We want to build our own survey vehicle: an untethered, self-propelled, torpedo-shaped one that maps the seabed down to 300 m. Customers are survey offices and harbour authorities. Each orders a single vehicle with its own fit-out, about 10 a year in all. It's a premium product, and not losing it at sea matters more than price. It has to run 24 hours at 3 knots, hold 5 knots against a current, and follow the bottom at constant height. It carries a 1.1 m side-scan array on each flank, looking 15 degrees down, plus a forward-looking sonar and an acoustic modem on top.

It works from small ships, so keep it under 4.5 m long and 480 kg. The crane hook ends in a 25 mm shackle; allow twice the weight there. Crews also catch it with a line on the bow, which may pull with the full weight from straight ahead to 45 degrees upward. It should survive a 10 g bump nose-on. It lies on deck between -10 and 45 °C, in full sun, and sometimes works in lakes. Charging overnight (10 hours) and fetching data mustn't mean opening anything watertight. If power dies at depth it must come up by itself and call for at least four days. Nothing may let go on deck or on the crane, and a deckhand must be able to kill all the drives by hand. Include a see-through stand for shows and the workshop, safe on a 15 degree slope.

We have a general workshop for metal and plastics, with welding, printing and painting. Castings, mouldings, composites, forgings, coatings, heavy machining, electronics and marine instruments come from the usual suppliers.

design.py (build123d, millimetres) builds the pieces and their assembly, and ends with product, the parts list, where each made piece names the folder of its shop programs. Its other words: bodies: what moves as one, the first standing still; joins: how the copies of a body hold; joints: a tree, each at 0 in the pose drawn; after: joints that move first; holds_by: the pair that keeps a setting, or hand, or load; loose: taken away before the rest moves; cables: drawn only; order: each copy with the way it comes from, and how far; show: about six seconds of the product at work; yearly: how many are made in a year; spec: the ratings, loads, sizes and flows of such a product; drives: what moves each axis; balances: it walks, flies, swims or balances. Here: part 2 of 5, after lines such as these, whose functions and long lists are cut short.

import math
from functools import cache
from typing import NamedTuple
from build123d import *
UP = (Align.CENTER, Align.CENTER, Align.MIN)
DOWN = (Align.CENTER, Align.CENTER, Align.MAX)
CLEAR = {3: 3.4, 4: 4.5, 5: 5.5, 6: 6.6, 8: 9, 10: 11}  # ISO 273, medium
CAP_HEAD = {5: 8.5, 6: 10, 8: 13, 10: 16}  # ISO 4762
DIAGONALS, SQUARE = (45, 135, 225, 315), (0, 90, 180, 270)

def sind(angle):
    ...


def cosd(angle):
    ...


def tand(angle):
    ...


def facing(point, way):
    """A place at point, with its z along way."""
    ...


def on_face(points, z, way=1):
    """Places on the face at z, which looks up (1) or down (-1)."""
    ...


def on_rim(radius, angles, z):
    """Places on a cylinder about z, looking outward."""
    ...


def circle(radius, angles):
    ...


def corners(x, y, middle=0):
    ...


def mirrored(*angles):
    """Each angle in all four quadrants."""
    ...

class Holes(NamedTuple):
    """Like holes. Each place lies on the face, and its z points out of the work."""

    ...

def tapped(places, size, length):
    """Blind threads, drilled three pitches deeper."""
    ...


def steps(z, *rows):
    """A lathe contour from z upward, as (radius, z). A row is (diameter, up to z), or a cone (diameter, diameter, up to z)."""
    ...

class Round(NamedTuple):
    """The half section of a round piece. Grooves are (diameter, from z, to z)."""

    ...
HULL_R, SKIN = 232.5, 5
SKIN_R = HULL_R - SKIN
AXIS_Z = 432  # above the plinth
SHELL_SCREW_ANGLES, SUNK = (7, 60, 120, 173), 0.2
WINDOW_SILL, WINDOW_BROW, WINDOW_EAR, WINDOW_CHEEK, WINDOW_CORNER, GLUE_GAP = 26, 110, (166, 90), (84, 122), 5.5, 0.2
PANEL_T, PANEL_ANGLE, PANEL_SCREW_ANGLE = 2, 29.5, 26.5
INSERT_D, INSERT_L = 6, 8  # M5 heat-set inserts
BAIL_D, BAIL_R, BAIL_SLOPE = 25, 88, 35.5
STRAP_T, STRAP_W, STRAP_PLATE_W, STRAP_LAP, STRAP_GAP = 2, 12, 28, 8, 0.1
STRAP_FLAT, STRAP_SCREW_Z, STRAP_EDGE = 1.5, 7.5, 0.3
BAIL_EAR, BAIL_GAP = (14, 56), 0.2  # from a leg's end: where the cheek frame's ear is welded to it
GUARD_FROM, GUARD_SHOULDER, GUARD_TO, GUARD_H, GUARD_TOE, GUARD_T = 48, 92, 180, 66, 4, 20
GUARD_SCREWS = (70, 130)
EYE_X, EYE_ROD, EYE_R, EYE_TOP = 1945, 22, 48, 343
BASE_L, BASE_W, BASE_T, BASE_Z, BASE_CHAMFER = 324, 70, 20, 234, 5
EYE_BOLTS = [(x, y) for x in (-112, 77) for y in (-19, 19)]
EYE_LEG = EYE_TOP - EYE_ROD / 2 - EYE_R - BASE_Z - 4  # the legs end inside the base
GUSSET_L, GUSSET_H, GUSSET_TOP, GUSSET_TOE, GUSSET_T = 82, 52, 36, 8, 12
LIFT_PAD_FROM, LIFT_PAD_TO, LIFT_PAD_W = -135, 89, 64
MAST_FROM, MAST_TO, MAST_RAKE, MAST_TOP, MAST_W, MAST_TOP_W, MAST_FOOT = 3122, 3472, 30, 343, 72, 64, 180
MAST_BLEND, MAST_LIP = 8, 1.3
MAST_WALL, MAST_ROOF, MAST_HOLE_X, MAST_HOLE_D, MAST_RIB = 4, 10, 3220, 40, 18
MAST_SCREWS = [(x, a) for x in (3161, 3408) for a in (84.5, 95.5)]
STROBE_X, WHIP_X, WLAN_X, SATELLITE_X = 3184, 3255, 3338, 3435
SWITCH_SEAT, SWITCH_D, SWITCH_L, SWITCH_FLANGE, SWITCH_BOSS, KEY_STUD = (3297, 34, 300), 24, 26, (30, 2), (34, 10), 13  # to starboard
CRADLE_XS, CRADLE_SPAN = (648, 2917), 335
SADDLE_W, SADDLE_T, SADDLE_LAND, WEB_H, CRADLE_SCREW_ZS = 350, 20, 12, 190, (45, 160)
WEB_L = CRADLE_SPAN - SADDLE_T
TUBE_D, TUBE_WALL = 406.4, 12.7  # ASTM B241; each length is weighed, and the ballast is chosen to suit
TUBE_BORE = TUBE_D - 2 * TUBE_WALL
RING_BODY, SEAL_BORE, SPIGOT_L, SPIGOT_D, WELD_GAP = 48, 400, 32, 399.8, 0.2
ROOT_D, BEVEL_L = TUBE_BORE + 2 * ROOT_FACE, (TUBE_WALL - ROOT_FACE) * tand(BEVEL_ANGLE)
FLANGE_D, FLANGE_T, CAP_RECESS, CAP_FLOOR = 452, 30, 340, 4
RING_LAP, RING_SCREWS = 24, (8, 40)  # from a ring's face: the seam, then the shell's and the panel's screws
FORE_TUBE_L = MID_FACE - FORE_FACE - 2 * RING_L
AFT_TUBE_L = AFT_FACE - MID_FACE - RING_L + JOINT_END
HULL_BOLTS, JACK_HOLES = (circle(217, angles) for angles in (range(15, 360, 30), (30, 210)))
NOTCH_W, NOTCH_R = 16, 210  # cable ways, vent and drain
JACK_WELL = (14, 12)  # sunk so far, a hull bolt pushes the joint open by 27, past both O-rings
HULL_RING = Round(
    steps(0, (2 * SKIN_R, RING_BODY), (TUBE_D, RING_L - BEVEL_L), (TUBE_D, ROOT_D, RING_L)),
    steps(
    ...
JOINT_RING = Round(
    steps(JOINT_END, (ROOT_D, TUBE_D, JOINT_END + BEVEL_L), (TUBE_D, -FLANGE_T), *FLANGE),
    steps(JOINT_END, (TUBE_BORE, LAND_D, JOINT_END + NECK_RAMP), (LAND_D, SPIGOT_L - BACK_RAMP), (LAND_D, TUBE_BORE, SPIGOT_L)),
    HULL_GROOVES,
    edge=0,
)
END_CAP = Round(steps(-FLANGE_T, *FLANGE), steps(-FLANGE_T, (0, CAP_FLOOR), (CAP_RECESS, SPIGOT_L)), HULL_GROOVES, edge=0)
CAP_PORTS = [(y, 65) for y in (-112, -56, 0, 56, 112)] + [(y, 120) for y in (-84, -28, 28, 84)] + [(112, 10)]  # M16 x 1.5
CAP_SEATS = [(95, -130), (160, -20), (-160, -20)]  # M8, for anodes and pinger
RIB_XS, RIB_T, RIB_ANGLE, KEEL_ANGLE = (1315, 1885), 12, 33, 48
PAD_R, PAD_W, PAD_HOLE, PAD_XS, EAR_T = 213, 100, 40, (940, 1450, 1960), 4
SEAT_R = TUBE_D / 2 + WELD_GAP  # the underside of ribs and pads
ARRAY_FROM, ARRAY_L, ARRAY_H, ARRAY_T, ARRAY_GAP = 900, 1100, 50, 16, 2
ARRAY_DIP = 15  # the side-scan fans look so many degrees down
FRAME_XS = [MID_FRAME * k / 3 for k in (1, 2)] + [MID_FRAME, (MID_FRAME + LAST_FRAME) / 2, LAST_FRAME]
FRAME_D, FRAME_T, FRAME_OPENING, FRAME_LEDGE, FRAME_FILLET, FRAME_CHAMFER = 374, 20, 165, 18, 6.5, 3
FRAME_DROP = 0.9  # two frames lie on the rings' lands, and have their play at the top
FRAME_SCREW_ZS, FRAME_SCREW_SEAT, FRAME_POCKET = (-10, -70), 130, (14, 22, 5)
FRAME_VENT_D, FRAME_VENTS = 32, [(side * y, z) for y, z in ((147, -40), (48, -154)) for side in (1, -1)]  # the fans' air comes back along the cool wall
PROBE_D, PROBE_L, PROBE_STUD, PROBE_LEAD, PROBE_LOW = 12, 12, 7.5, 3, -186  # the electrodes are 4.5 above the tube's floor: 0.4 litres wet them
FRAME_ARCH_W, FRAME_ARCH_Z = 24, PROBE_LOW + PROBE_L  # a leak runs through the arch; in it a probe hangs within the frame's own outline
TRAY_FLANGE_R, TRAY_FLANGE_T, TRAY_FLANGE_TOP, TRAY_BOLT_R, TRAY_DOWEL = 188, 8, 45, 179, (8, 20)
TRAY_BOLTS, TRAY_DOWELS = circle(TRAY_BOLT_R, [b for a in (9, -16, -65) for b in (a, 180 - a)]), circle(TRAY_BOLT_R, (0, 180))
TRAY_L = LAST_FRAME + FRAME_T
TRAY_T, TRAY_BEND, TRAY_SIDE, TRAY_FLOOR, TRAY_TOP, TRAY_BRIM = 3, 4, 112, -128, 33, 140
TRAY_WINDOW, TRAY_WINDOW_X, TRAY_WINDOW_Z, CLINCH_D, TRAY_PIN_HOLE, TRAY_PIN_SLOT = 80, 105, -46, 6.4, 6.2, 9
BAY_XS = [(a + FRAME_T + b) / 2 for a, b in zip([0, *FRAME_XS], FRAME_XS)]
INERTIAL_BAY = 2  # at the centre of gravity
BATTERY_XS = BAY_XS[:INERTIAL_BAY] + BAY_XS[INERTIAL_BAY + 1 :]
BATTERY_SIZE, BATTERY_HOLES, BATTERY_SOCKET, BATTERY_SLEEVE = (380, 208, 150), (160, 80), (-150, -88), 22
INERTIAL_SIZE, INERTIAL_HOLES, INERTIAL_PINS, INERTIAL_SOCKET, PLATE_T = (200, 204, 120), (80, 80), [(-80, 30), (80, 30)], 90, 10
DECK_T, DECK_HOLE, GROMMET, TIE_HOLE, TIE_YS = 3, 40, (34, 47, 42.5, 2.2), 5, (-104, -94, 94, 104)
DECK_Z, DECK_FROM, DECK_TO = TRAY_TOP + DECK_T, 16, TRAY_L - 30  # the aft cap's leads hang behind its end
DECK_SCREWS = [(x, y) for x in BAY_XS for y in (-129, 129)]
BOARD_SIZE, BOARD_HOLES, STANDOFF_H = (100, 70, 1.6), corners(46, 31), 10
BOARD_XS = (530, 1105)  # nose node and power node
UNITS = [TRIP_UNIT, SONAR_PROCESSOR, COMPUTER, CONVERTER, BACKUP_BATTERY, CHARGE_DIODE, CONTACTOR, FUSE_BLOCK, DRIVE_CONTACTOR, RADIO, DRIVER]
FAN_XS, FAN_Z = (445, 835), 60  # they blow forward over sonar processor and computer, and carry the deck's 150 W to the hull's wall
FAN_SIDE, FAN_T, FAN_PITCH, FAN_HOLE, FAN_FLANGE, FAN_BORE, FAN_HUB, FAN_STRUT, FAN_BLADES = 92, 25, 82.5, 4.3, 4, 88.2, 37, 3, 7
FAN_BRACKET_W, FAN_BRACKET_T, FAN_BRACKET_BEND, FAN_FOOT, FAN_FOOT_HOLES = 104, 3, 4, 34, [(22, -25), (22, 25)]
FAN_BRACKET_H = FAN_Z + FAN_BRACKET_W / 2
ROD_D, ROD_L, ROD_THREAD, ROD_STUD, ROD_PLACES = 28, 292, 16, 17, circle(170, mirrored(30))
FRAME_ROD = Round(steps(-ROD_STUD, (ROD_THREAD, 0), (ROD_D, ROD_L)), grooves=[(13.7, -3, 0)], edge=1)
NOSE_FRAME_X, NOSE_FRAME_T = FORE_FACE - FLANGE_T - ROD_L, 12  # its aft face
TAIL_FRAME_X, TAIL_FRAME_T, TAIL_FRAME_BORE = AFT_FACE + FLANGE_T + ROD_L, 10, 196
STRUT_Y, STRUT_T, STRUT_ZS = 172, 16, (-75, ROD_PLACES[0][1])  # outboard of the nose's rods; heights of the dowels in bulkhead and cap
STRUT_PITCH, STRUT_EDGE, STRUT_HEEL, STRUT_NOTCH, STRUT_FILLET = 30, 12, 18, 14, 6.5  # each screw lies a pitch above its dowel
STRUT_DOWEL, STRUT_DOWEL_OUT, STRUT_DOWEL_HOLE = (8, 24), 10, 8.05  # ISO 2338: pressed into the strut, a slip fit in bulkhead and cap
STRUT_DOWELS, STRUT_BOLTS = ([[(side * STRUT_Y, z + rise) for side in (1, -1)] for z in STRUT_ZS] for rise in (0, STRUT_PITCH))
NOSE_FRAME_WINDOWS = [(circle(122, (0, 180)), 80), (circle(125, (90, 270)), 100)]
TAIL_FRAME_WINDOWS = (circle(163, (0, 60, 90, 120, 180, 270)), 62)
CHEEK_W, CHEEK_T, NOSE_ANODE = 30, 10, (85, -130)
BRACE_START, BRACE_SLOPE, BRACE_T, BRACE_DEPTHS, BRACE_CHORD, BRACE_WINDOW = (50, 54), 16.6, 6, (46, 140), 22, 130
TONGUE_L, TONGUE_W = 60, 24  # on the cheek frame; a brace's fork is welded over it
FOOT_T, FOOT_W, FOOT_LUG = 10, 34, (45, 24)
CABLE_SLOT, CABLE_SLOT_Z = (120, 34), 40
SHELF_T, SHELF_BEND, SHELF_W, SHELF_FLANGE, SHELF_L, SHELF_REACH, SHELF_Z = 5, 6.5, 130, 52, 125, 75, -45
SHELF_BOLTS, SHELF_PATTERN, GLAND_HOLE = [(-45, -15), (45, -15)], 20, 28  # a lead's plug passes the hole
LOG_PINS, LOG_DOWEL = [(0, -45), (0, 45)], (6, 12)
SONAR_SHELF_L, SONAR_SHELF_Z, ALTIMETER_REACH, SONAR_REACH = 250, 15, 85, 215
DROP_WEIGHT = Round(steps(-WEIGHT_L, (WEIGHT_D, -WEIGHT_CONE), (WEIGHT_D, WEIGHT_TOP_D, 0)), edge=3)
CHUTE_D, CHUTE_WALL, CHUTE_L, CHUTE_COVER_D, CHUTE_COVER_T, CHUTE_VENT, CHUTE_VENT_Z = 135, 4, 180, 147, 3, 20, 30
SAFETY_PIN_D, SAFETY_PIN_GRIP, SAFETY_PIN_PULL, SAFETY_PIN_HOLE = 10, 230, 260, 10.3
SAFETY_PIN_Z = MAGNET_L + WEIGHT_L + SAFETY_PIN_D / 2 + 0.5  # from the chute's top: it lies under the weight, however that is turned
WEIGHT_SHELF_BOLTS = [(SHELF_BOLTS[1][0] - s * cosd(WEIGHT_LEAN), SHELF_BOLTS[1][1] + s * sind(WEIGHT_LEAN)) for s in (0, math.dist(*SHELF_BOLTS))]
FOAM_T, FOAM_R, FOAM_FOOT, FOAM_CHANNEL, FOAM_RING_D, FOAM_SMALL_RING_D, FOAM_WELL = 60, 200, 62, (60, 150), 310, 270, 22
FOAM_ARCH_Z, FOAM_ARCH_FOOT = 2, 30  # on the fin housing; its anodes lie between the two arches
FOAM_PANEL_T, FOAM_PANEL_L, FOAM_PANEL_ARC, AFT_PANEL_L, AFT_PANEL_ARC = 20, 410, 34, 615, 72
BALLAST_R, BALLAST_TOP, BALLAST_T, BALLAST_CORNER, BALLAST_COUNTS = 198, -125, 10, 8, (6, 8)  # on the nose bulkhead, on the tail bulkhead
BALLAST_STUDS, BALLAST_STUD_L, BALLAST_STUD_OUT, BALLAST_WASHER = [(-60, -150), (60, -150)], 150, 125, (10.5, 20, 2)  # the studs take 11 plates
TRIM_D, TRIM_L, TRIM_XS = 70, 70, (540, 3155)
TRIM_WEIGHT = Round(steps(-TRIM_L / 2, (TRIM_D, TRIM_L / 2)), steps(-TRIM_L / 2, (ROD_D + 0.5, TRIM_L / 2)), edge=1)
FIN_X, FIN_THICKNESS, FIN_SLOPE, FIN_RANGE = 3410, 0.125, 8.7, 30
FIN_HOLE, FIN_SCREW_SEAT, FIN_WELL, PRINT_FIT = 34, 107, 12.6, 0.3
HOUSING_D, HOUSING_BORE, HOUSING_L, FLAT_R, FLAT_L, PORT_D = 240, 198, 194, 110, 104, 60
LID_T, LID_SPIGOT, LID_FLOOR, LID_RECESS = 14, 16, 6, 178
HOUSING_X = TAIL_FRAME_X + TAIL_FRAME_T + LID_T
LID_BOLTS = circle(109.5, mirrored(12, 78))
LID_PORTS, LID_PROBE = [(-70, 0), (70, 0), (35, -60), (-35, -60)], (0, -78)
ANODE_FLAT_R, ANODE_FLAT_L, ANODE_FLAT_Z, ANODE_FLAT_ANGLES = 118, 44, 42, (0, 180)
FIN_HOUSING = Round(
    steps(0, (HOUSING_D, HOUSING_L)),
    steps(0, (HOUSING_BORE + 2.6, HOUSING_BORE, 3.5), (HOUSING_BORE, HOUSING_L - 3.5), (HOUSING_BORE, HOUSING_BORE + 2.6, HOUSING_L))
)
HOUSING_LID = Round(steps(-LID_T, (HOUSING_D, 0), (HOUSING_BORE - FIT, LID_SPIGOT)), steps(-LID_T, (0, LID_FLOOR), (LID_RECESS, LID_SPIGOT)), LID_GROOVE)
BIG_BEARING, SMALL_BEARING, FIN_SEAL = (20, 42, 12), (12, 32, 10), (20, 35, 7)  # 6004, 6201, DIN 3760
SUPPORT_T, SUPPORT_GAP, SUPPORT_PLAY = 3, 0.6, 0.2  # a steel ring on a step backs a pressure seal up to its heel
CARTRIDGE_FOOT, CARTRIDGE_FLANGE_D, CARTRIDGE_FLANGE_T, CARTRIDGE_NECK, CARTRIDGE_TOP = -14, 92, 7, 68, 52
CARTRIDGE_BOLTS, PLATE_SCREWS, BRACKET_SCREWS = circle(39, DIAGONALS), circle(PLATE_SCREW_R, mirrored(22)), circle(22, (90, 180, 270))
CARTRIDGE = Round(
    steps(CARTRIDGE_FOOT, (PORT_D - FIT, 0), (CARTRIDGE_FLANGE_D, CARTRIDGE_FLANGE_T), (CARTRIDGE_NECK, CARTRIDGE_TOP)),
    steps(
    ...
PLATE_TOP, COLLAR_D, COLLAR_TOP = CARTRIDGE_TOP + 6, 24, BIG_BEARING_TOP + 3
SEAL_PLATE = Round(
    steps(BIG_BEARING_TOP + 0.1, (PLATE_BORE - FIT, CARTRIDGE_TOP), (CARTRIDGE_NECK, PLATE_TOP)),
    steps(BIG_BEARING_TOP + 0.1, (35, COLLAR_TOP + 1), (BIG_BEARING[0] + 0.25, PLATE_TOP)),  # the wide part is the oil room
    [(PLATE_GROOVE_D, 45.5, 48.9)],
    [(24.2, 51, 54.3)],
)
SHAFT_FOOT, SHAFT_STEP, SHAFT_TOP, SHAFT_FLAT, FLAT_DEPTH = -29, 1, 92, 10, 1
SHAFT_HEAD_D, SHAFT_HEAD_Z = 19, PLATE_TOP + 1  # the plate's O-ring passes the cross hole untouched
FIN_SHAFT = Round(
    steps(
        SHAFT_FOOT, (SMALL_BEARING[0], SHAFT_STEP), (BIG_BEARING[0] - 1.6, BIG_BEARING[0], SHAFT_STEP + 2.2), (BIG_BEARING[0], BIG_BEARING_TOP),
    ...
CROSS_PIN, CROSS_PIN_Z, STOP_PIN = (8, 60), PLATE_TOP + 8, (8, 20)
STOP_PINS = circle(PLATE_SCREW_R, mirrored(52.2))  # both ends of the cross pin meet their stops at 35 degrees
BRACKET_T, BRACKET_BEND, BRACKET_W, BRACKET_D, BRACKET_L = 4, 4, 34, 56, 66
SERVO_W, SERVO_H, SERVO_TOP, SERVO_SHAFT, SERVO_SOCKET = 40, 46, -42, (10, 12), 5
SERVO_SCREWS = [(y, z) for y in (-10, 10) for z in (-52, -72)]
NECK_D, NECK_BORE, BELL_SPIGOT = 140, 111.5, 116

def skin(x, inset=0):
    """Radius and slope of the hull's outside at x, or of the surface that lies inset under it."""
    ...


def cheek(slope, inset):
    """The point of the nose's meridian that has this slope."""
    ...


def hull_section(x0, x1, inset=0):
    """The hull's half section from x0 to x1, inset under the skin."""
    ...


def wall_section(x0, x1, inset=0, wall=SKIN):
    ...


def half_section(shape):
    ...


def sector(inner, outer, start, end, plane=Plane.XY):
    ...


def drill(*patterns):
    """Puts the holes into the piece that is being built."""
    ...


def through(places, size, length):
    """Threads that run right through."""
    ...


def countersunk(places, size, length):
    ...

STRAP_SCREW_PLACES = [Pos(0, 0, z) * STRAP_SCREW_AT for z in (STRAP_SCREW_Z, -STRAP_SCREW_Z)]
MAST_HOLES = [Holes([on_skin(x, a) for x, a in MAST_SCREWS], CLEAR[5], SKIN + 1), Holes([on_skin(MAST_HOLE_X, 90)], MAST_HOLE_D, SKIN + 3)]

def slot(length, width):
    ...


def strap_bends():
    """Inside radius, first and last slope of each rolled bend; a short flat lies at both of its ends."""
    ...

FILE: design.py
def strap_plan(bends, lap=0):
    """The strap's edge along these bends."""
    with BuildSketch() as plan:
        with BuildLine():
            ends = []
            for out in (0, STRAP_T):
                start = spot = cheek(bends[0][1], -STRAP_GAP - out) - Vector(cosd(bends[0][1]), sind(bends[0][1])) * lap
                flat = lap + STRAP_FLAT
                for radius, a, b in bends:
                    line = PolarLine(spot, flat, a)
                    spot, flat = JernArc(line @ 1, line % 1, radius + out, b - a) @ 1, 2 * STRAP_FLAT
                ends.append((start, PolarLine(spot, STRAP_FLAT, bends[-1][2]) @ 1))
            for inner, outer in zip(*ends):
                Line(inner, outer)
        make_face()
    return plan.sketch


STRAP_HOLES = Holes([place * Pos(0, 0, STRAP_T + STRAP_GAP) for place in STRAP_SCREW_PLACES], CLEAR[5], STRAP_T + 1)


def make_cheek_strap():
    """A rubbing strip over the joint of the nose shells; its front end is tucked under the bail."""
    with BuildPart() as strap:
        extrude(strap_plan(strap_bends()[:2], STRAP_LAP), STRAP_W / 2, both=True)
        extrude(strap_plan(strap_bends()[2:]), STRAP_PLATE_W / 2, both=True)
        chamfer([edge for edge in strap.edges().filter_by(Plane.XY) if abs(edge.length - STRAP_T) > 0.01], STRAP_EDGE)  # along its length
        drill(STRAP_HOLES)
    return strap.part


BAIL_END = cheek(BAIL_SLOPE, -STRAP_GAP - STRAP_T - BAIL_GAP - BAIL_D / 2)
BAIL_LEG = (BAIL_END.Y - BAIL_R * cosd(BAIL_SLOPE)) / sind(BAIL_SLOPE)


def make_recovery_bail():
    with BuildPart() as bail:
        with BuildLine() as path:
            leg = PolarLine(BAIL_END, BAIL_LEG, 180 + BAIL_SLOPE)
            bow = JernArc(leg @ 1, leg % 1, BAIL_R, 180 - 2 * BAIL_SLOPE)
            PolarLine(bow @ 1, BAIL_LEG, -BAIL_SLOPE)
        with BuildSketch(Plane(leg @ 0, z_dir=leg % 0)):
            Circle(BAIL_D / 2)
        sweep(path=path.line)
        chamfer(bail.faces().filter_by(GeomType.PLANE).edges(), 2)
    return bail.part


# ======== Deck fittings

GUARD_PILOTS = Holes(on_face([(x, 0) for x in GUARD_SCREWS], 0, -1), 3.3, 18)


def guard_outline():
    with BuildSketch() as outline:
        Polygon((GUARD_FROM, 0), (GUARD_TO, 0), (GUARD_TO, GUARD_TOE), (GUARD_SHOULDER, GUARD_H), (GUARD_FROM, GUARD_H), align=None)
        fillet(outline.vertices().group_by(Axis.Y)[-1], 5)
    return outline.sketch


def make_modem_guard():
    with BuildPart() as guard:
        extrude(Plane.XZ * guard_outline(), GUARD_T / 2, both=True)
        drill(GUARD_PILOTS)
    return guard.part


BASE_HOLES = [Holes(on_face(EYE_BOLTS, BASE_T), CLEAR[10], BASE_T + 1), Holes(on_face([(-EYE_R, 0), (EYE_R, 0)], BASE_T), EYE_ROD + 0.25, BASE_T + 1)]


def base_outline():
    with BuildSketch() as outline:
        SlotOverall(BASE_L, BASE_W)
    return outline.sketch


def make_eye_base():
    with BuildPart() as base:
        extrude(base_outline(), BASE_T)
        chamfer(base.edges().group_by(Axis.Z)[-1], BASE_CHAMFER)
        drill(*BASE_HOLES)
    return base.part


def make_lifting_eye():
    """The origin is the middle of its bow."""
    with BuildPart() as eye:
        with BuildLine(Plane.XZ) as path:
            CenterArc((0, 0), EYE_R, 0, 180)
            for side in (1, -1):
                Line((side * EYE_R, -EYE_LEG), (side * EYE_R, 0))
        with BuildSketch(Plane((EYE_R, 0, -EYE_LEG))):
            Circle(EYE_ROD / 2)
        sweep(path=path.line)
    return eye.part


def gusset_outline():
    with BuildSketch() as outline:
        Polygon((0, 0), (GUSSET_L, 0), (GUSSET_L, GUSSET_TOE), (GUSSET_TOP, GUSSET_H), (0, GUSSET_H), align=None)
        fillet(outline.vertices().group_by(Axis.Y)[-1].sort_by(Axis.X)[-1], 8)
    return outline.sketch


def make_eye_gusset():
    with BuildPart() as gusset:
        extrude(gusset_outline(), GUSSET_T)
    return gusset.part


AERIAL_XS = (STROBE_X, WHIP_X, WLAN_X, SATELLITE_X)
SWITCH_PLACE = facing(SWITCH_SEAT, (0, 1, 0))
MAST_INSERTS = [place * Pos(0, 0, STRAP_GAP) * Rot(180, 0, 0) for place in MAST_HOLES[0].places]


def mast_body(inset):
    with BuildPart() as body:
        for z, front, width in ((MAST_FOOT - inset, MAST_FROM, MAST_W), (MAST_TOP - (MAST_ROOF if inset else 0), MAST_FROM + MAST_RAKE, MAST_TOP_W)):
            with BuildSketch(Plane(((front + MAST_TO) / 2, 0, z))):
                SlotOverall(MAST_TO - front - 2 * inset, width - 2 * inset)
        loft()
    return body.part


def make_mast():
    with BuildPart() as mast:
        add(mast_body(0))
        fillet(mast.edges().group_by(Axis.Z)[-1], 4)
        revolve(hull_section(MAST_FROM - 20, MAST_TO + 20, -MAST_LIP), Axis.X, 180)
        fillet(mast.edges(Select.NEW), MAST_BLEND)  # its foot blends into the hull
        with BuildSketch(Plane(((MAST_FROM + MAST_TO + MAST_BLEND) / 2, 0, 0))):
            SlotOverall(MAST_TO - MAST_FROM + MAST_BLEND, MAST_W + 2 * MAST_BLEND)
        extrude(amount=MAST_TOP + 1, mode=Mode.INTERSECT)
        with BuildPart(mode=Mode.SUBTRACT):
            add(mast_body(MAST_WALL))
            with Locations(*[(x, 0, skin(x)[0]) for x, _ in MAST_SCREWS[::2]]):  # two cross ribs take the screws
                Box(MAST_RIB, 2 * MAST_W, 2 * MAST_RIB, mode=Mode.SUBTRACT)
        revolve(hull_section(MAST_FROM - 10, MAST_TO + 10, -STRAP_GAP), Axis.X, 180, mode=Mode.SUBTRACT)
        with Locations(SWITCH_PLACE):  # seat of the stop switch
            Cylinder(SWITCH_BOSS[0] / 2, SWITCH_BOSS[1], align=DOWN)
            Cylinder((SWITCH_D + PRINT_FIT) / 2, SWITCH_BOSS[1], align=DOWN, mode=Mode.SUBTRACT)
        drill(Holes(MAST_INSERTS, INSERT_D, INSERT_L + 4), Holes(on_face([(x, 0) for x in AERIAL_XS], MAST_TOP), 12.5, MAST_ROOF + 1))
        drill(Holes(on_face([(SATELLITE_X - 48, 0)], MAST_TOP), 6, MAST_ROOF + 1))  # air vent
    return mast.part


# ======== Display cradles

TAIL_SADDLE_R = skin(CRADLE_XS[1] + CRADLE_SPAN)[0]
SADDLE_HOLES = Holes(on_face([(0, z) for z in CRADLE_SCREW_ZS], SADDLE_T), CLEAR[5], SADDLE_T + 1)
WEB_HOLES = tapped([facing((side * WEB_L / 2, z, SADDLE_T / 2), (side, 0, 0)) for side in (-1, 1) for z in CRADLE_SCREW_ZS], 5, 18)


def saddle_outline(radius):
    """Its origin lies on the plinth, under the hull's axis."""
    top = AXIS_Z - math.sqrt(radius**2 - (SADDLE_W / 2 - SADDLE_LAND) ** 2)
    with BuildSketch() as outline:
        Rectangle(SADDLE_W, top, align=(Align.CENTER, Align.MIN))
        with Locations((0, AXIS_Z)):
            Circle(radius, mode=Mode.SUBTRACT)
    return outline.sketch


def make_cradle_saddle():
    with BuildPart() as saddle:
        extrude(saddle_outline(HULL_R), SADDLE_T)
        drill(SADDLE_HOLES)
    return saddle.part


def make_tail_saddle():
    with BuildPart() as saddle:
        extrude(saddle_outline(TAIL_SADDLE_R), SADDLE_T)
        drill(SADDLE_HOLES)
    return saddle.part


def web_outline():
    with BuildSketch() as outline:
        Rectangle(WEB_L, WEB_H, align=(Align.CENTER, Align.MIN))
    return outline.sketch


def make_cradle_web():
    with BuildPart() as web:
        extrude(web_outline(), SADDLE_T)
        drill(WEB_HOLES)
    return web.part


# ======== Pressure hull
# Rings and caps are too large for the lathe and are milled round

HULL_RING_HOLES = [
    tapped(on_face(HULL_BOLTS, 0, -1), 8, 19),
    tapped(on_rim(SKIN_R, mirrored(*SHELL_SCREW_ANGLES[:2]), RING_SCREWS[0]), 5, 13),
    tapped(on_rim(SKIN_R, mirrored(PANEL_SCREW_ANGLE), RING_SCREWS[1]), 5, 13),
]
FLANGE_HOLES = Holes(on_face(HULL_BOLTS, -FLANGE_T, -1), CLEAR[8], FLANGE_T + 1)
JACK_SEATS = on_face(JACK_HOLES, -FLANGE_T, -1)  # two of the hull bolts push the joint open here
JACK_THREADS = [through(JACK_SEATS, 8, FLANGE_T), Holes(JACK_SEATS, *JACK_WELL)]
CAP_OUTER_HOLES = [
    through(on_face(CAP_PORTS, -FLANGE_T, -1), 16, FLANGE_T + CAP_FLOOR),
    tapped(on_face(ROD_PLACES, -FLANGE_T, -1), ROD_THREAD, ROD_STUD + 2.5),
    tapped(on_face([SHELF_BOLTS[0], *WEIGHT_SHELF_BOLTS, *CAP_SEATS, *STRUT_BOLTS[1]], -FLANGE_T, -1), 8, 15),
    Holes(on_face(STRUT_DOWELS[1], -FLANGE_T, -1), STRUT_DOWEL_HOLE, STRUT_DOWEL_OUT + 2, ream=True),
]
CAP_INNER_HOLES = [tapped(on_face(TRAY_BOLTS, SPIGOT_L), 8, 19), Holes(on_face(TRAY_DOWELS, SPIGOT_L), TRAY_DOWEL[0], 15, ream=True)]


def notches(z):
    with BuildSketch(Plane.XY.offset(z)) as plan:
        with PolarLocations(NOTCH_R + NOTCH_W, len(SQUARE)):
            SlotOverall(2 * NOTCH_W, NOTCH_W)
    return plan.sketch


def pipe(length):
    """Both ends are bevelled for welding."""
    outside = steps(0, (ROOT_D, TUBE_D, BEVEL_L), (TUBE_D, length - BEVEL_L), (TUBE_D, ROOT_D, length))
    with BuildPart() as tube:
        revolve(half_section(Round(outside, steps(0, (TUBE_BORE, length)), edge=0)), Axis.Z)
    return tube.part


def make_fore_tube():
    return pipe(FORE_TUBE_L)


def make_aft_tube():
    return pipe(AFT_TUBE_L)


def make_hull_ring():
    """Welded on a tube's end: the seal bore for a cap, a ramp and a land for the tray, and the frame that carries the skin."""
    with BuildPart() as ring:
        revolve(half_section(HULL_RING), Axis.Z)
        extrude(notches(0), RING_BODY, mode=Mode.SUBTRACT)
        drill(*HULL_RING_HOLES)
    return ring.part


def make_joint_ring():
    with BuildPart() as ring:
        revolve(half_section(JOINT_RING), Axis.Z)
        extrude(notches(-FLANGE_T), FLANGE_T, mode=Mode.SUBTRACT)
        drill(FLANGE_HOLES, *JACK_THREADS)
    return ring.part


def make_end_cap():
    with BuildPart() as cap:
        revolve(half_section(END_CAP), Axis.Z)
        extrude(notches(-FLANGE_T), FLANGE_T, mode=Mode.SUBTRACT)
        drill(FLANGE_HOLES, *JACK_THREADS, *CAP_OUTER_HOLES, *CAP_INNER_HOLES)
    return cap.part


PAD_HOLES = tapped([facing((x, PAD_R, RIB_T / 2), (0, 1, 0)) for x in (-PAD_HOLE, PAD_HOLE)], 5, 9.2)._replace(depth=10.6)
RIB_HOLES = tapped(on_rim(SKIN_R, (90 - PANEL_SCREW_ANGLE, 90 + PANEL_SCREW_ANGLE), RIB_T / 2), 5, 13)


def pad_outline():
    with BuildSketch() as outline:
        Rectangle(PAD_W, PAD_R, align=(Align.CENTER, Align.MIN))
        Circle(SEAT_R, mode=Mode.SUBTRACT)
    return outline.sketch


def make_hull_pad():
    """Like the ribs, it is built about the tube's axis, and stands on the tube at +y."""
    with BuildPart() as pad:
        extrude(pad_outline(), RIB_T)
        drill(PAD_HOLES)
    return pad.part


def side_rib_outline():
    with BuildSketch() as outline:
        add(sector(SEAT_R, SKIN_R, 90 - RIB_ANGLE, 90 + RIB_ANGLE))
        with PolarLocations(PAD_R - ARRAY_GAP, 1, 90 + ARRAY_DIP):  # the array passes here
            Rectangle(HULL_R, ARRAY_H + 2 * ARRAY_GAP, align=(Align.MIN, Align.CENTER), mode=Mode.SUBTRACT)
    return outline.sketch


def make_side_rib():
    with BuildPart() as rib:
        extrude(side_rib_outline(), RIB_T)
        drill(RIB_HOLES)
    return rib.part


def keel_rib_outline():
    with BuildSketch() as outline:
        add(sector(SEAT_R, SKIN_R, 90 - KEEL_ANGLE, 90 + KEEL_ANGLE))
        with Locations((0, SKIN_R)):  # limber hole
            Circle(NOTCH_W / 2, mode=Mode.SUBTRACT)
    return outline.sketch


def make_keel_rib():
    with BuildPart() as rib:
        extrude(keel_rib_outline(), RIB_T)
    return rib.part


LIFT_PAD_HOLES = tapped(on_face(EYE_BOLTS, BASE_Z), 10, 22.5)


def make_lift_pad():
    with BuildPart() as pad:
        with BuildSketch(Plane.YZ.offset(LIFT_PAD_FROM)):
            Rectangle(LIFT_PAD_W, BASE_Z, align=(Align.CENTER, Align.MIN))
            Circle(SEAT_R, mode=Mode.SUBTRACT)
        extrude(amount=LIFT_PAD_TO - LIFT_PAD_FROM)
        drill(LIFT_PAD_HOLES)
    return pad.part


# ======== Equipment tray

FRAME_SIDE = TRAY_SIDE + 0.1
FLOOR_SCREWS = [spot for x in BATTERY_XS for spot in corners(*BATTERY_HOLES, x)]
INERTIAL_SCREWS = corners(*INERTIAL_HOLES, BAY_XS[INERTIAL_BAY])
TRAY_PINS = [(BAY_XS[INERTIAL_BAY] + x, y, TRAY_PIN_HOLE, length) for (x, y), length in zip(INERTIAL_PINS, (TRAY_PIN_HOLE, TRAY_PIN_SLOT))]
TRAY_WINDOWS = [x + side * TRAY_WINDOW_X for x in BAY_XS for side in (-1, 1)]
FRAME_SCREW_PLACES = [facing((side * FRAME_SCREW_SEAT, z, FRAME_T / 2), (side, 0, 0)) for z in FRAME_SCREW_ZS for side in (1, -1)]
FRAME_WELL = FRAME_D / 2 - FRAME_SCREW_SEAT
FRAME_PROBE, FLANGE_PROBE = facing((0, FRAME_ARCH_Z, FRAME_T / 2), (0, -1, 0)), Pos(0, PROBE_LOW + PROBE_D / 2, TRAY_FLANGE_T)
FRAME_HOLES = [
    Holes([place * Pos(0, 0, FRAME_WELL) for place in FRAME_SCREW_PLACES], CAP_HEAD[6], FRAME_WELL - FRAME_POCKET[0] / 2),  # way in for screw and driver
    Holes(FRAME_SCREW_PLACES, CLEAR[5], FRAME_SCREW_SEAT - TRAY_SIDE + 1),
    tapped([FRAME_PROBE], 5, 10),
]


def make_battery_tray():
    """A hat section; the origin lies on the hull's axis, in the face that its flange bears on."""
    t, bend = TRAY_T, TRAY_BEND
    with BuildPart() as tray:
        with BuildSketch(Plane.YZ.offset(TRAY_FLANGE_T)) as section:
            half = [
                (TRAY_SIDE, TRAY_FLOOR), (TRAY_SIDE, TRAY_TOP - t), (TRAY_BRIM, TRAY_TOP - t), (TRAY_BRIM, TRAY_TOP), (TRAY_SIDE - t, TRAY_TOP),
                (TRAY_SIDE - t, TRAY_FLOOR + t)
            ]
            Polygon(*half, *[(-y, z) for y, z in half[::-1]], align=None)
            for corner, radius in ((0, bend + t), (4, bend + t), (1, bend), (5, bend)):
                fillet([v for v in section.vertices() if math.dist((abs(v.X), v.Y), half[corner]) < 0.01], radius)
        extrude(amount=TRAY_L - TRAY_FLANGE_T)
        with BuildSketch(Plane.XZ):
            with Locations(*[(x, TRAY_WINDOW_Z) for x in TRAY_WINDOWS]):
                Circle(TRAY_WINDOW / 2)
            with Locations(*[(x + FRAME_T / 2, z) for x in FRAME_XS for z in FRAME_SCREW_ZS]):
                Circle(CLINCH_D / 2)
        extrude(amount=TRAY_BRIM, both=True, mode=Mode.SUBTRACT)
        with BuildSketch(Plane.XY.offset(TRAY_FLOOR)):  # a hole and a slot for the inertial unit's dowels
            for x, y, width, length in TRAY_PINS:
                add(Pos(x, y) * slot(length, width))
        extrude(amount=t, mode=Mode.SUBTRACT)
        drill(Holes(on_face(FLOOR_SCREWS + INERTIAL_SCREWS, TRAY_FLOOR, -1), CLEAR[6], t + 1), Holes(on_face(DECK_SCREWS, TRAY_TOP), CLINCH_D, t + 1))
    return tray.part


TRAY_FLANGE_HOLES = [
    Holes(on_face(TRAY_BOLTS, TRAY_FLANGE_T), CLEAR[8], TRAY_FLANGE_T + 1),
    Holes(on_face(TRAY_DOWELS[:1], TRAY_FLANGE_T), TRAY_DOWEL[0] + 0.05, TRAY_FLANGE_T + 2, ream=True),
    through([FLANGE_PROBE], 5, TRAY_FLANGE_T),
]


def tray_flange_outline():
    with BuildSketch() as outline:
        Circle(TRAY_FLANGE_R)
        with Locations((0, TRAY_FLANGE_TOP)):
            Rectangle(2 * HULL_R, HULL_R, align=(Align.CENTER, Align.MIN), mode=Mode.SUBTRACT)
        fillet(outline.vertices().group_by(Axis.Y)[-1], 4)
        with Locations((-TRAY_FLANGE_R, 0)):  # the second dowel lies in a slot
            SlotOverall(30, TRAY_DOWEL[0] + 0.2, mode=Mode.SUBTRACT)
    return outline.sketch

def make_tray_flange():
    """Welded across the tray's front end, and bolted and dowelled to the fore cap. It takes the tray's 125 kg at 10 g, and leads heat into the cap."""
    with BuildPart() as flange:
        extrude(tray_flange_outline(), TRAY_FLANGE_T, dir=(0, 0, 1))
        drill(*TRAY_FLANGE_HOLES)
    return flange.part


def frame_outline():
    with BuildSketch() as outline:
        with Locations((0, -FRAME_DROP)):
            Circle(FRAME_D / 2)
        with BuildSketch(mode=Mode.SUBTRACT) as opening:
            Circle(FRAME_OPENING)
            with Locations((0, FRAME_LEDGE)):
                Rectangle(FRAME_D, FRAME_D, align=(Align.CENTER, Align.MAX), mode=Mode.SUBTRACT)
            with Locations((0, TRAY_FLOOR)):
                Rectangle(2 * FRAME_SIDE, FRAME_LEDGE - TRAY_FLOOR, align=(Align.CENTER, Align.MIN))
            fillet([v for v in opening.vertices() if v.Y < FRAME_LEDGE + 1], FRAME_FILLET)
        with Locations(*[(side * (FRAME_SCREW_SEAT + FRAME_POCKET[0] / 2), z) for z in FRAME_SCREW_ZS for side in (1, -1)]):  # seats of the screws' heads
            RectangleRounded(*FRAME_POCKET, mode=Mode.SUBTRACT)
        with Locations((0, FRAME_ARCH_Z)):
            RectangleRounded(FRAME_ARCH_W, 2 * PROBE_L, 5, align=(Align.CENTER, Align.MAX), mode=Mode.SUBTRACT)
        with Locations(*FRAME_VENTS):
            Circle(FRAME_VENT_D / 2, mode=Mode.SUBTRACT)
    return outline.sketch


def make_tray_frame():
    """A ring round the tray; its chamfered rim is the runner that slides in the tubes."""
    with BuildPart() as frame:
        with Locations((0, -FRAME_DROP)):
            Cylinder(FRAME_D / 2, FRAME_T, align=UP)
        chamfer(frame.edges().filter_by(GeomType.CIRCLE), FRAME_CHAMFER)
        extrude(frame_outline(), FRAME_T, mode=Mode.INTERSECT)
        drill(*FRAME_HOLES)
    return frame.part


UNIT_SCREWS = [(unit.x + x, y) for unit in UNITS for x, y in unit.holes()] + [(fan - x, y) for fan in FAN_XS for x, y in FAN_FOOT_HOLES]
DECK_LEADS = [(x + BATTERY_SOCKET[0], BATTERY_SOCKET[1]) for x in BATTERY_XS] + [(BAY_XS[INERTIAL_BAY], side * INERTIAL_SOCKET) for side in (-1, 1)]
DECK_STANDOFFS = through(on_face([(middle + x, y) for middle in BOARD_XS for x, y in BOARD_HOLES], DECK_T), 3, DECK_T)


def deck_outline():
    with BuildSketch() as outline:
        with Locations((DECK_FROM, 0)):
            RectangleRounded(DECK_TO - DECK_FROM, 2 * TRAY_BRIM, 6, align=(Align.MIN, Align.CENTER))
        with Locations(*DECK_SCREWS, *UNIT_SCREWS):
            Circle(CLEAR[5] / 2, mode=Mode.SUBTRACT)
        with Locations(*DECK_LEADS):
            Circle(DECK_HOLE / 2, mode=Mode.SUBTRACT)
        with Locations(*[(x, y) for x in TRAY_WINDOWS for y in TIE_YS]):  # for the looms' ties, which aren't drawn
            Circle(TIE_HOLE / 2, mode=Mode.SUBTRACT)
    return outline.sketch


def make_electronics_deck():
    with BuildPart() as deck:
        extrude(deck_outline(), DECK_T)
        drill(DECK_STANDOFFS)
    return deck.part


PLATE_HOLES = [Holes(on_face(corners(*INERTIAL_HOLES), PLATE_T), CLEAR[6], PLATE_T + 1), Holes(on_face(INERTIAL_PINS, PLATE_T), 6, PLATE_T + 2, ream=True)]


def plate_outline():
    with BuildSketch() as outline:
        RectangleRounded(*INERTIAL_SIZE[:2], 10)
    return outline.sketch


def make_inertial_plate():
    with BuildPart() as plate:
        extrude(plate_outline(), PLATE_T)
        drill(*PLATE_HOLES)
    return plate.part


FAN_SCREWS = corners(FAN_PITCH / 2, FAN_PITCH / 2)


def make_fan_bracket():
    with BuildPart() as bracket:
        extrude(angle_section(FAN_FOOT, FAN_BRACKET_H, FAN_BRACKET_T, FAN_BRACKET_BEND), FAN_BRACKET_W / 2, both=True)
        with BuildSketch(Plane.YZ.shift_origin((0, 0, FAN_Z))):
            Circle(FAN_BORE / 2)
            with Locations(*FAN_SCREWS):
                Circle(CLEAR[4] / 2)
        extrude(amount=FAN_BRACKET_T, mode=Mode.SUBTRACT)
        drill(Holes(on_face(FAN_FOOT_HOLES, FAN_BRACKET_T), CLINCH_D, FAN_BRACKET_T + 1))
    return bracket.part


def make_node_board():
    """Bus node: reads a leak probe and a switch, switches one coil, and passes 24 V and RS-485 on to four plugs."""
    with BuildPart() as board:
        with BuildSketch():
            Rectangle(*BOARD_SIZE[:2])
            with Locations(*BOARD_HOLES):
                Circle(1.6, mode=Mode.SUBTRACT)
        extrude(amount=BOARD_SIZE[2])
    return board.part


# ======== Nose and tail frames

ROD_HOLES = [tapped(on_face([(0, 0)], ROD_L), 10, 22), Holes(on_rim(ROD_D / 2, [0], ROD_L / 2), 8, ROD_D + 1)]  # a tommy bar's hole, where it bends least


def make_frame_rod():
    with BuildPart() as rod:
        revolve(half_section(FRAME_ROD), Axis.Z)
        drill(*ROD_HOLES)
    return rod.part


STRUT_PIN_SEATS = [facing((x, z, STRUT_T / 2), (way, 0, 0)) for x, z, way in zip((0, ROD_L), STRUT_ZS, (-1, 1))]
STRUT_SCREW_SEATS = [Pos(0, STRUT_PITCH, 0) * seat for seat in STRUT_PIN_SEATS]
STRUT_FOOT = NOSE_FRAME_T  # both ends take the same screw
STRUT_HOLES = [
    Holes(STRUT_PIN_SEATS, STRUT_DOWEL[0], STRUT_DOWEL[1] - STRUT_DOWEL_OUT + 1, ream=True),
    tapped(STRUT_SCREW_SEATS[:1], 8, 15),
    Holes(STRUT_SCREW_SEATS[1:], CLEAR[8], STRUT_FOOT + 1),
]


def strut_outline():
    slope = (STRUT_ZS[1] - STRUT_ZS[0]) / ROD_L
    front_top, aft_top = (z + STRUT_PITCH + STRUT_EDGE for z in STRUT_ZS)
    heel, ledge, foot = STRUT_ZS[0] - STRUT_EDGE, STRUT_ZS[1] + STRUT_PITCH - STRUT_NOTCH, ROD_L - STRUT_FOOT
    with BuildSketch() as outline:
        Polygon(
            (0, heel), (STRUT_HEEL, heel), (ROD_L, heel + slope * (ROD_L - STRUT_HEEL)), (ROD_L, aft_top), (foot, aft_top), (foot, ledge),
            ((ledge - front_top) / slope, ledge), (0, front_top), align=None
        )
        fillet(outline.vertices().sort_by_distance((foot, ledge, 0))[0], STRUT_FILLET)  # under the aft screw's head
    return outline.sketch


def make_frame_strut():
    """The diagonal from a lower rod's front end up to an upper rod's foot. It takes what the bail pulls upward or downward."""
    with BuildPart() as strut:
        extrude(strut_outline(), STRUT_T, dir=(0, 0, 1))
        drill(*STRUT_HOLES)
    return strut.part


NOSE_FRAME_FRONT = NOSE_FRAME_X - NOSE_FRAME_T
NOSE_FRAME_RS = [skin(x, SKIN + STRAP_GAP)[0] for x in (NOSE_FRAME_FRONT, NOSE_FRAME_X)]
NOSE_FRAME_FRAME = Pos(NOSE_FRAME_X, 0, 0) * Plane.YZ.location * Rot(0, 180, 0)  # its z points forward
STRAP_ANCHORS = [Rot(turn, 0, 0) * place for turn in (0, 180) for place in STRAP_SCREW_PLACES]
NOSE_FRAME_HOLES = [
    tapped([NOSE_FRAME_FRAME.inverse() * place * Pos(0, 0, -SKIN) for place in STRAP_ANCHORS], 5, 11),
    through(on_face([NOSE_ANODE], NOSE_FRAME_T), 5, NOSE_FRAME_T),
    through(on_face(BALLAST_STUDS, NOSE_FRAME_T), 10, NOSE_FRAME_T),
    Holes(on_face(STRUT_BOLTS[0], NOSE_FRAME_T), CLEAR[8], NOSE_FRAME_T + 1),
    Holes(on_face(STRUT_DOWELS[0], NOSE_FRAME_T), STRUT_DOWEL_HOLE, NOSE_FRAME_T + 2, ream=True),
]


def nose_frame_outline(radius):
    with BuildSketch() as outline:
        Circle(radius)
        for spots, d in (*NOSE_FRAME_WINDOWS, (ROD_PLACES, CLEAR[10] + 1), (SHELF_BOLTS, CLEAR[8] + 1)):
            with Locations(*spots):
                Circle(d / 2, mode=Mode.SUBTRACT)
        with Locations((0, CABLE_SLOT_Z)):
            SlotOverall(*CABLE_SLOT, mode=Mode.SUBTRACT)
    return outline.sketch


def make_nose_bulkhead():
    with BuildPart() as bulkhead:
        extrude(nose_frame_outline(HULL_R), NOSE_FRAME_T)
        Cone(NOSE_FRAME_RS[1], NOSE_FRAME_RS[0], NOSE_FRAME_T, align=UP, mode=Mode.INTERSECT)  # its rim follows the shell
        drill(*NOSE_FRAME_HOLES)
    return bulkhead.part


FOOT_X, (FOOT_Y, FOOT_SCREW) = NOSE_FRAME_FRONT - FOOT_T, ROD_PLACES[0]
BRACE_L = (FOOT_X - BRACE_START[0] - BRACE_T / 2 * sind(BRACE_SLOPE)) / cosd(BRACE_SLOPE)
BRACE_LINE = Pos(*BRACE_START) * Rot(0, 0, BRACE_SLOPE)


def cheek_frame_outline():
    ahead, inward = -Vector(cosd(BAIL_SLOPE), sind(BAIL_SLOPE)), Vector(sind(BAIL_SLOPE), -cosd(BAIL_SLOPE))
    tips = [BAIL_END + ahead * s + inward * BAIL_D / 2 for s in BAIL_EAR]
    with BuildSketch() as outline:
        add(wall_section(-1, FOOT_X, SKIN + BAIL_GAP, CHEEK_W))
        Polygon(*tips, *[tip + inward * CHEEK_W / 2 for tip in tips[::-1]], align=None)
        with Locations(BRACE_LINE):
            Rectangle(TONGUE_L, TONGUE_W, align=(Align.MIN, Align.CENTER))
        mirror(about=Plane.XZ)
    return outline.sketch


def make_cheek_frame():
    """Takes the bail's pull ahead and sideways, and backs the rims of the nose shells."""
    with BuildPart() as frame:
        extrude(cheek_frame_outline(), CHEEK_T, dir=(0, 0, 1))
    return frame.part


def brace_outline():
    front, back = (depth / 2 for depth in BRACE_DEPTHS)
    window = [(x, front + (back - front) * x / BRACE_L - BRACE_CHORD) for x in (BRACE_L - BRACE_CHORD, BRACE_WINDOW)]
    with BuildSketch() as outline:
        Polygon((0, -front), (BRACE_L, -back), (BRACE_L, back), (0, front), align=None)
        Rectangle(2 * TONGUE_L, CHEEK_T + 0.3, mode=Mode.SUBTRACT)  # fork
        with BuildSketch(mode=Mode.SUBTRACT) as opening:
            Polygon(*window, *[(x, -y) for x, y in window[::-1]], align=None)
            fillet(opening.vertices(), 10)
    return outline.sketch


def make_cheek_brace():
    """Stands on edge between the bail and a cheek foot, and takes a pull upward or downward."""
    with BuildPart() as brace:
        extrude(brace_outline(), BRACE_T)
    return brace.part


def foot_outline():
    with BuildSketch() as outline:
        SlotCenterToCenter(2 * FOOT_SCREW, FOOT_W, rotation=90)
        Rectangle(*FOOT_LUG, align=(Align.MIN, Align.CENTER))  # takes the cheek frame's leg
        with GridLocations(0, 2 * FOOT_SCREW, 1, 2):
            Circle(CLEAR[10] / 2, mode=Mode.SUBTRACT)
    return outline.sketch


def make_cheek_foot():
    """Screwed through the nose bulkhead into an upper and a lower frame rod."""
    with BuildPart() as foot:
        extrude(foot_outline(), FOOT_T)
    return foot.part


TAIL_FRAME_HOLES = [Holes(on_face(LID_BOLTS, 0, -1), CLEAR[6], TAIL_FRAME_T + 1), through(on_face(BALLAST_STUDS, 0, -1), 10, TAIL_FRAME_T)]


def tail_frame_outline():
    with BuildSketch() as outline:
        Circle(skin(TAIL_FRAME_X + TAIL_FRAME_T, SKIN + 0.4)[0])
        for spots, d in (TAIL_FRAME_WINDOWS, (ROD_PLACES, CLEAR[10]), ([(0, 0)], TAIL_FRAME_BORE)):
            with Locations(*spots):
                Circle(d / 2, mode=Mode.SUBTRACT)
    return outline.sketch


def make_tail_bulkhead():
    with BuildPart() as bulkhead:
        extrude(tail_frame_outline(), TAIL_FRAME_T)
        drill(*TAIL_FRAME_HOLES)
    return bulkhead.part


def angle_section(length, height, t, bend):
    """An L with its outer corner at the origin and its legs along +x and +z."""
    with BuildSketch(Plane.XZ) as section:
        Polygon((0, 0), (length, 0), (length, t), (t, t), (t, height), (0, height), align=None)
        fillet(section.vertices().sort_by_distance((0, 0, 0))[0], bend + t)
        fillet(section.vertices().sort_by_distance((t, t, 0))[0], bend)
    return section.sketch


SHELF_BOLT_Z = SHELF_BOLTS[0][1] - SHELF_Z
SHELF_SCREWS = [facing((SHELF_T, y, SHELF_BOLT_Z), (1, 0, 0)) for y, _ in SHELF_BOLTS]
PAYLOAD_SHELF_HOLES = [(corners(SHELF_PATTERN, SHELF_PATTERN, SHELF_REACH), CLEAR[6]), ([(SHELF_REACH, 0)], GLAND_HOLE)]
SONAR_SHELF_HOLES = [
    (corners(SHELF_PATTERN, SHELF_PATTERN, ALTIMETER_REACH) + corners(SHELF_PATTERN, SHELF_PATTERN, SONAR_REACH), CLEAR[6]),
    ([(ALTIMETER_REACH, 0)], GLAND_HOLE)
]
SHELF_PIN_HOLES = Holes(on_face([(SHELF_REACH + x, y) for x, y in LOG_PINS], 0, -1), LOG_DOWEL[0], SHELF_T + 2, ream=True)


def shelf(length, patterns, *reamed):
    with BuildPart() as bracket:
        extrude(angle_section(length, SHELF_FLANGE, SHELF_T, SHELF_BEND), SHELF_W / 2, both=True)
        drill(*[Holes(on_face(spots, SHELF_T), d, SHELF_T + 1) for spots, d in patterns])
        drill(Holes(SHELF_SCREWS, CLEAR[8], SHELF_T + 1), *reamed)
    return bracket.part


def make_payload_shelf():
    return shelf(SHELF_L, PAYLOAD_SHELF_HOLES, SHELF_PIN_HOLES)


def make_sonar_shelf():
    return shelf(SONAR_SHELF_L, SONAR_SHELF_HOLES)


CHUTE_HOLES = [
    Holes(on_rim(CHUTE_D / 2, (90, 270), -SAFETY_PIN_Z), SAFETY_PIN_HOLE, CHUTE_WALL + 1),
    Holes(on_rim(CHUTE_D / 2, DIAGONALS, -CHUTE_VENT_Z), CHUTE_VENT, CHUTE_WALL + 2),  # water follows the falling weight
]


def make_weight_chute():
    """Leads the drop weight out through the shell."""
    with BuildPart() as chute:
        Cylinder(CHUTE_D / 2, CHUTE_L, align=DOWN)
        Hole(CHUTE_D / 2 - CHUTE_WALL)
        drill(*CHUTE_HOLES)
    return chute.part


def chute_cover_outline():
    with BuildSketch() as outline:
        Circle(CHUTE_COVER_D / 2)
        Circle(GLAND_HOLE / 2, mode=Mode.SUBTRACT)
        with Locations(*corners(SHELF_PATTERN, SHELF_PATTERN)):
            Circle(CLEAR[6] / 2, mode=Mode.SUBTRACT)
    return outline.sketch


def make_chute_cover():
    """Welded on the chute, and clamped between shelf and magnet."""
    with BuildPart() as cover:
        extrude(chute_cover_outline(), CHUTE_COVER_T)
    return cover.part


def make_drop_weight():
    """Its top lies on the magnet's pole face. The paint between them keeps the remanence from holding it."""
    with BuildPart() as weight:
        revolve(half_section(DROP_WEIGHT), Axis.Z)
    return weight.part


def ballast_outline():
    with BuildSketch() as outline:
        Circle(BALLAST_R)
        with Locations((0, BALLAST_TOP)):
            Rectangle(2 * HULL_R, 2 * HULL_R, align=(Align.CENTER, Align.MIN), mode=Mode.SUBTRACT)
        fillet(outline.vertices().group_by(Axis.Y)[-1], BALLAST_CORNER)
        with Locations(*BALLAST_STUDS):
            Circle((CLEAR[10] + 1) / 2, mode=Mode.SUBTRACT)
    return outline.sketch


def make_ballast_plate():
    """Stacked on two studs in a bulkhead, where it is reached with only the lower shell off."""
    with BuildPart() as plate:
        extrude(ballast_outline(), BALLAST_T, dir=(0, 0, 1))
    return plate.part


TRIM_HOLE = through(on_rim(TRIM_D / 2, [90], 0), 8, (TRIM_D - ROD_D) / 2 + 1)


def make_trim_weight():
    with BuildPart() as weight:
        revolve(half_section(TRIM_WEIGHT), Axis.Z)
        drill(TRIM_HOLE)
    return weight.part


def foam_block_outline():
    with BuildSketch() as outline:
        Circle(FOAM_R)
        with Locations((0, FOAM_FOOT)):
            Rectangle(2 * HULL_R, 2 * HULL_R, align=(Align.CENTER, Align.MAX), mode=Mode.SUBTRACT)
        with Locations((0, FOAM_CHANNEL[1])):  # way for the mast's cables
            RectangleRounded(FOAM_CHANNEL[0], FOAM_R, 12, align=(Align.CENTER, Align.MIN), mode=Mode.SUBTRACT)
        with Locations(*ROD_PLACES[:2]):
            Circle(ROD_D / 2 + 0.25, mode=Mode.SUBTRACT)
        with Locations(*[(x, y) for x, y in LID_BOLTS if y > FOAM_FOOT]):  # ways for the upper lid screws
            Circle(FOAM_WELL / 2, mode=Mode.SUBTRACT)
    return outline.sketch


def make_buoyancy_block():
    with BuildPart() as block:
        extrude(foam_block_outline(), FOAM_T)
    return block.part


def foam_ring_outline(d):
    with BuildSketch() as outline:
        Circle(d / 2)
        Circle(NECK_D / 2 + GLUE_GAP, mode=Mode.SUBTRACT)
        with Locations(*LID_BOLTS):  # ways for the thruster's screws
            Circle(FOAM_WELL / 2, mode=Mode.SUBTRACT)
    return outline.sketch


def make_buoyancy_ring():
    with BuildPart() as ring:
        extrude(foam_ring_outline(FOAM_RING_D), FOAM_T)
    return ring.part


def make_small_buoyancy_ring():
    with BuildPart() as ring:
        extrude(foam_ring_outline(FOAM_SMALL_RING_D), FOAM_T)
    return ring.part


def foam_arch_outline():
    with BuildSketch() as outline:
        Circle(FOAM_R)
        Circle(HOUSING_D / 2 + GLUE_GAP, mode=Mode.SUBTRACT)
        with Locations((0, FOAM_ARCH_FOOT)):
            Rectangle(2 * HULL_R, 2 * HULL_R, align=(Align.CENTER, Align.MAX), mode=Mode.SUBTRACT)
        with Locations(*ROD_PLACES[:2]):  # ways for the rod screws
            Circle(FOAM_WELL / 2, mode=Mode.SUBTRACT)
    return outline.sketch


def make_buoyancy_arch():
    with BuildPart() as arch:
        extrude(foam_arch_outline(), FOAM_T, dir=(0, 0, 1))
    return arch.part


def foam_panel(length, arc):
    """Bonded on a tube, under the skin. Crown and keel stay bare, for cables, draining and cooling."""
    with BuildPart() as panel:
        extrude(sector(SEAT_R, SEAT_R + FOAM_PANEL_T, 90 - arc / 2, 90 + arc / 2, Plane.YZ), length, dir=(1, 0, 0))
    return panel.part


def make_buoyancy_panel():
    return foam_panel(FOAM_PANEL_L, FOAM_PANEL_ARC)


def make_aft_buoyancy_panel():
    return foam_panel(AFT_PANEL_L, AFT_PANEL_ARC)


# ======== Fin drives

FIN_PORTS = [Plane((FLAT_R * cosd(a), FLAT_R * sind(a), FIN_X - HOUSING_X), (0, 0, 1), (cosd(a), sind(a), 0)).location for a in DIAGONALS]
PORT_CHAMFER = 1.5
HOUSING_END_HOLES = [tapped(on_face(LID_BOLTS, 0, -1), 6, 14), tapped(on_face(LID_BOLTS, HOUSING_L), 6, 14)]
HOUSING_FLAT_HOLES = tapped([port * place for port in FIN_PORTS for place in on_face(CARTRIDGE_BOLTS, 0)], 5, 8.5)
HOUSING_ANODE_HOLES = tapped([Plane((x, y, ANODE_FLAT_Z), (0, 0, 1), (x, y, 0)).location for x, y in circle(ANODE_FLAT_R, ANODE_FLAT_ANGLES)], 5, 9.5)


def make_fin_housing():
    with BuildPart() as housing:
        revolve(half_section(FIN_HOUSING), Axis.Z)
        with Locations(*FIN_PORTS):
            Box(FLAT_L, HOUSING_D, HOUSING_D, align=UP, mode=Mode.SUBTRACT)
            Cylinder(PORT_D / 2, FLAT_R / 4, align=DOWN, mode=Mode.SUBTRACT)
            Cone(PORT_D / 2, PORT_D / 2 + PORT_CHAMFER * tand(30), PORT_CHAMFER, align=DOWN, mode=Mode.SUBTRACT)  # lead-in for the O-ring
        with Locations(*HOUSING_ANODE_HOLES.places):
            Box(ANODE_FLAT_L, HOUSING_D, HOUSING_D, align=UP, mode=Mode.SUBTRACT)
        drill(*HOUSING_END_HOLES, HOUSING_FLAT_HOLES, HOUSING_ANODE_HOLES)
    return housing.part


LID_HOLES = [
    Holes(on_face(LID_BOLTS, -LID_T, -1), CLEAR[6], LID_T + 1),
    through(on_face(LID_PORTS, -LID_T, -1), 16, LID_T + LID_FLOOR),
    tapped(on_face(BOARD_HOLES, LID_FLOOR), 3, 7.5),
    tapped(on_face([LID_PROBE], LID_FLOOR), 5, 10),
]


def make_housing_lid():
    with BuildPart() as lid:
        revolve(half_section(HOUSING_LID), Axis.Z)
        drill(*LID_HOLES)
    return lid.part


CARTRIDGE_HOLES = [
    Holes(on_face(CARTRIDGE_BOLTS, CARTRIDGE_FLANGE_T), CLEAR[5], CARTRIDGE_FLANGE_T + 1),
    tapped(on_face(PLATE_SCREWS, CARTRIDGE_TOP), 3, 7.5),
    tapped(on_face(BRACKET_SCREWS, CARTRIDGE_FOOT, -1), 3, 7.5),
]


def make_fin_cartridge():
    with BuildPart() as cartridge:
        revolve(half_section(CARTRIDGE), Axis.Z)
        drill(*CARTRIDGE_HOLES)
    return cartridge.part


SEAL_PLATE_HOLES = [
    countersunk(on_face(PLATE_SCREWS, PLATE_TOP), 3, PLATE_TOP - CARTRIDGE_TOP),
    Holes(on_face(STOP_PINS, PLATE_TOP), STOP_PIN[0], PLATE_TOP - CARTRIDGE_TOP + 1.5, ream=True)
]


def make_seal_plate():
    with BuildPart() as plate:
        revolve(half_section(SEAL_PLATE), Axis.Z)
        drill(*SEAL_PLATE_HOLES)
    return plate.part


def support_outline(seal):
    with BuildSketch() as outline:
        Circle((seal[1] - SUPPORT_PLAY) / 2)
        Circle((seal[0] + SUPPORT_GAP) / 2, mode=Mode.SUBTRACT)
    return outline.sketch


def make_fin_seal_support():
    with BuildPart() as ring:
        extrude(support_outline(FIN_SEAL), SUPPORT_T)
    return ring.part


FIN_SHAFT_HOLES = [
    tapped(on_face([(0, 0)], SHAFT_TOP), 6, 15.5), Holes(on_rim(SHAFT_HEAD_D / 2, [0], CROSS_PIN_Z), CROSS_PIN[0], SHAFT_HEAD_D + 2, ream=True)
]


def make_fin_shaft():
    with BuildPart() as shaft:
        revolve(half_section(FIN_SHAFT), Axis.Z)
        with Locations((FLAT_DEPTH - SMALL_BEARING[0] / 2, 0, SHAFT_FOOT)):  # flat for the coupling's screw
            Box(SMALL_BEARING[0], SMALL_BEARING[0], SHAFT_FLAT, align=(Align.MAX, Align.CENTER, Align.MIN), mode=Mode.SUBTRACT)
        drill(*FIN_SHAFT_HOLES)
    return shaft.part


BRACKET_BACK = SERVO_W / 2 + BRACKET_T


def bracket_foot():
    """The round end that is screwed under the cartridge, up to the bend."""
    with BuildSketch() as foot:
        Circle(BRACKET_D / 2)
        with Locations((BRACKET_BACK - BRACKET_T - BRACKET_BEND, 0)):
            Rectangle(BRACKET_D / 2, BRACKET_W, align=(Align.MAX, Align.CENTER))
            Rectangle(BRACKET_D, BRACKET_D, align=(Align.MIN, Align.CENTER), mode=Mode.SUBTRACT)
        with Locations((BRACKET_D / 4, 0)):
            with GridLocations(0, 2 * BRACKET_W, 1, 2):
                Rectangle(BRACKET_D / 4, BRACKET_W, mode=Mode.SUBTRACT)
        Circle(SMALL_BEARING[0] / 2 + 2, mode=Mode.SUBTRACT)
        with Locations(*BRACKET_SCREWS):
            Circle(CLEAR[3] / 2, mode=Mode.SUBTRACT)
    return foot.sketch


BRACKET_HOLES = Holes([facing((BRACKET_BACK, y, z - CARTRIDGE_FOOT), (1, 0, 0)) for y, z in SERVO_SCREWS], CLEAR[3], BRACKET_T + 1)


def make_servo_bracket():
    with BuildPart() as bracket:
        extrude(bracket_foot(), BRACKET_T, dir=(0, 0, -1))
        extrude(
            Pos(BRACKET_BACK, 0, 0) * Rot(0, 180, 0) * angle_section(BRACKET_T + BRACKET_BEND + 1, BRACKET_L, BRACKET_T, BRACKET_BEND), BRACKET_W / 2,
            both=True
        )
        drill(BRACKET_HOLES)
    return bracket.part
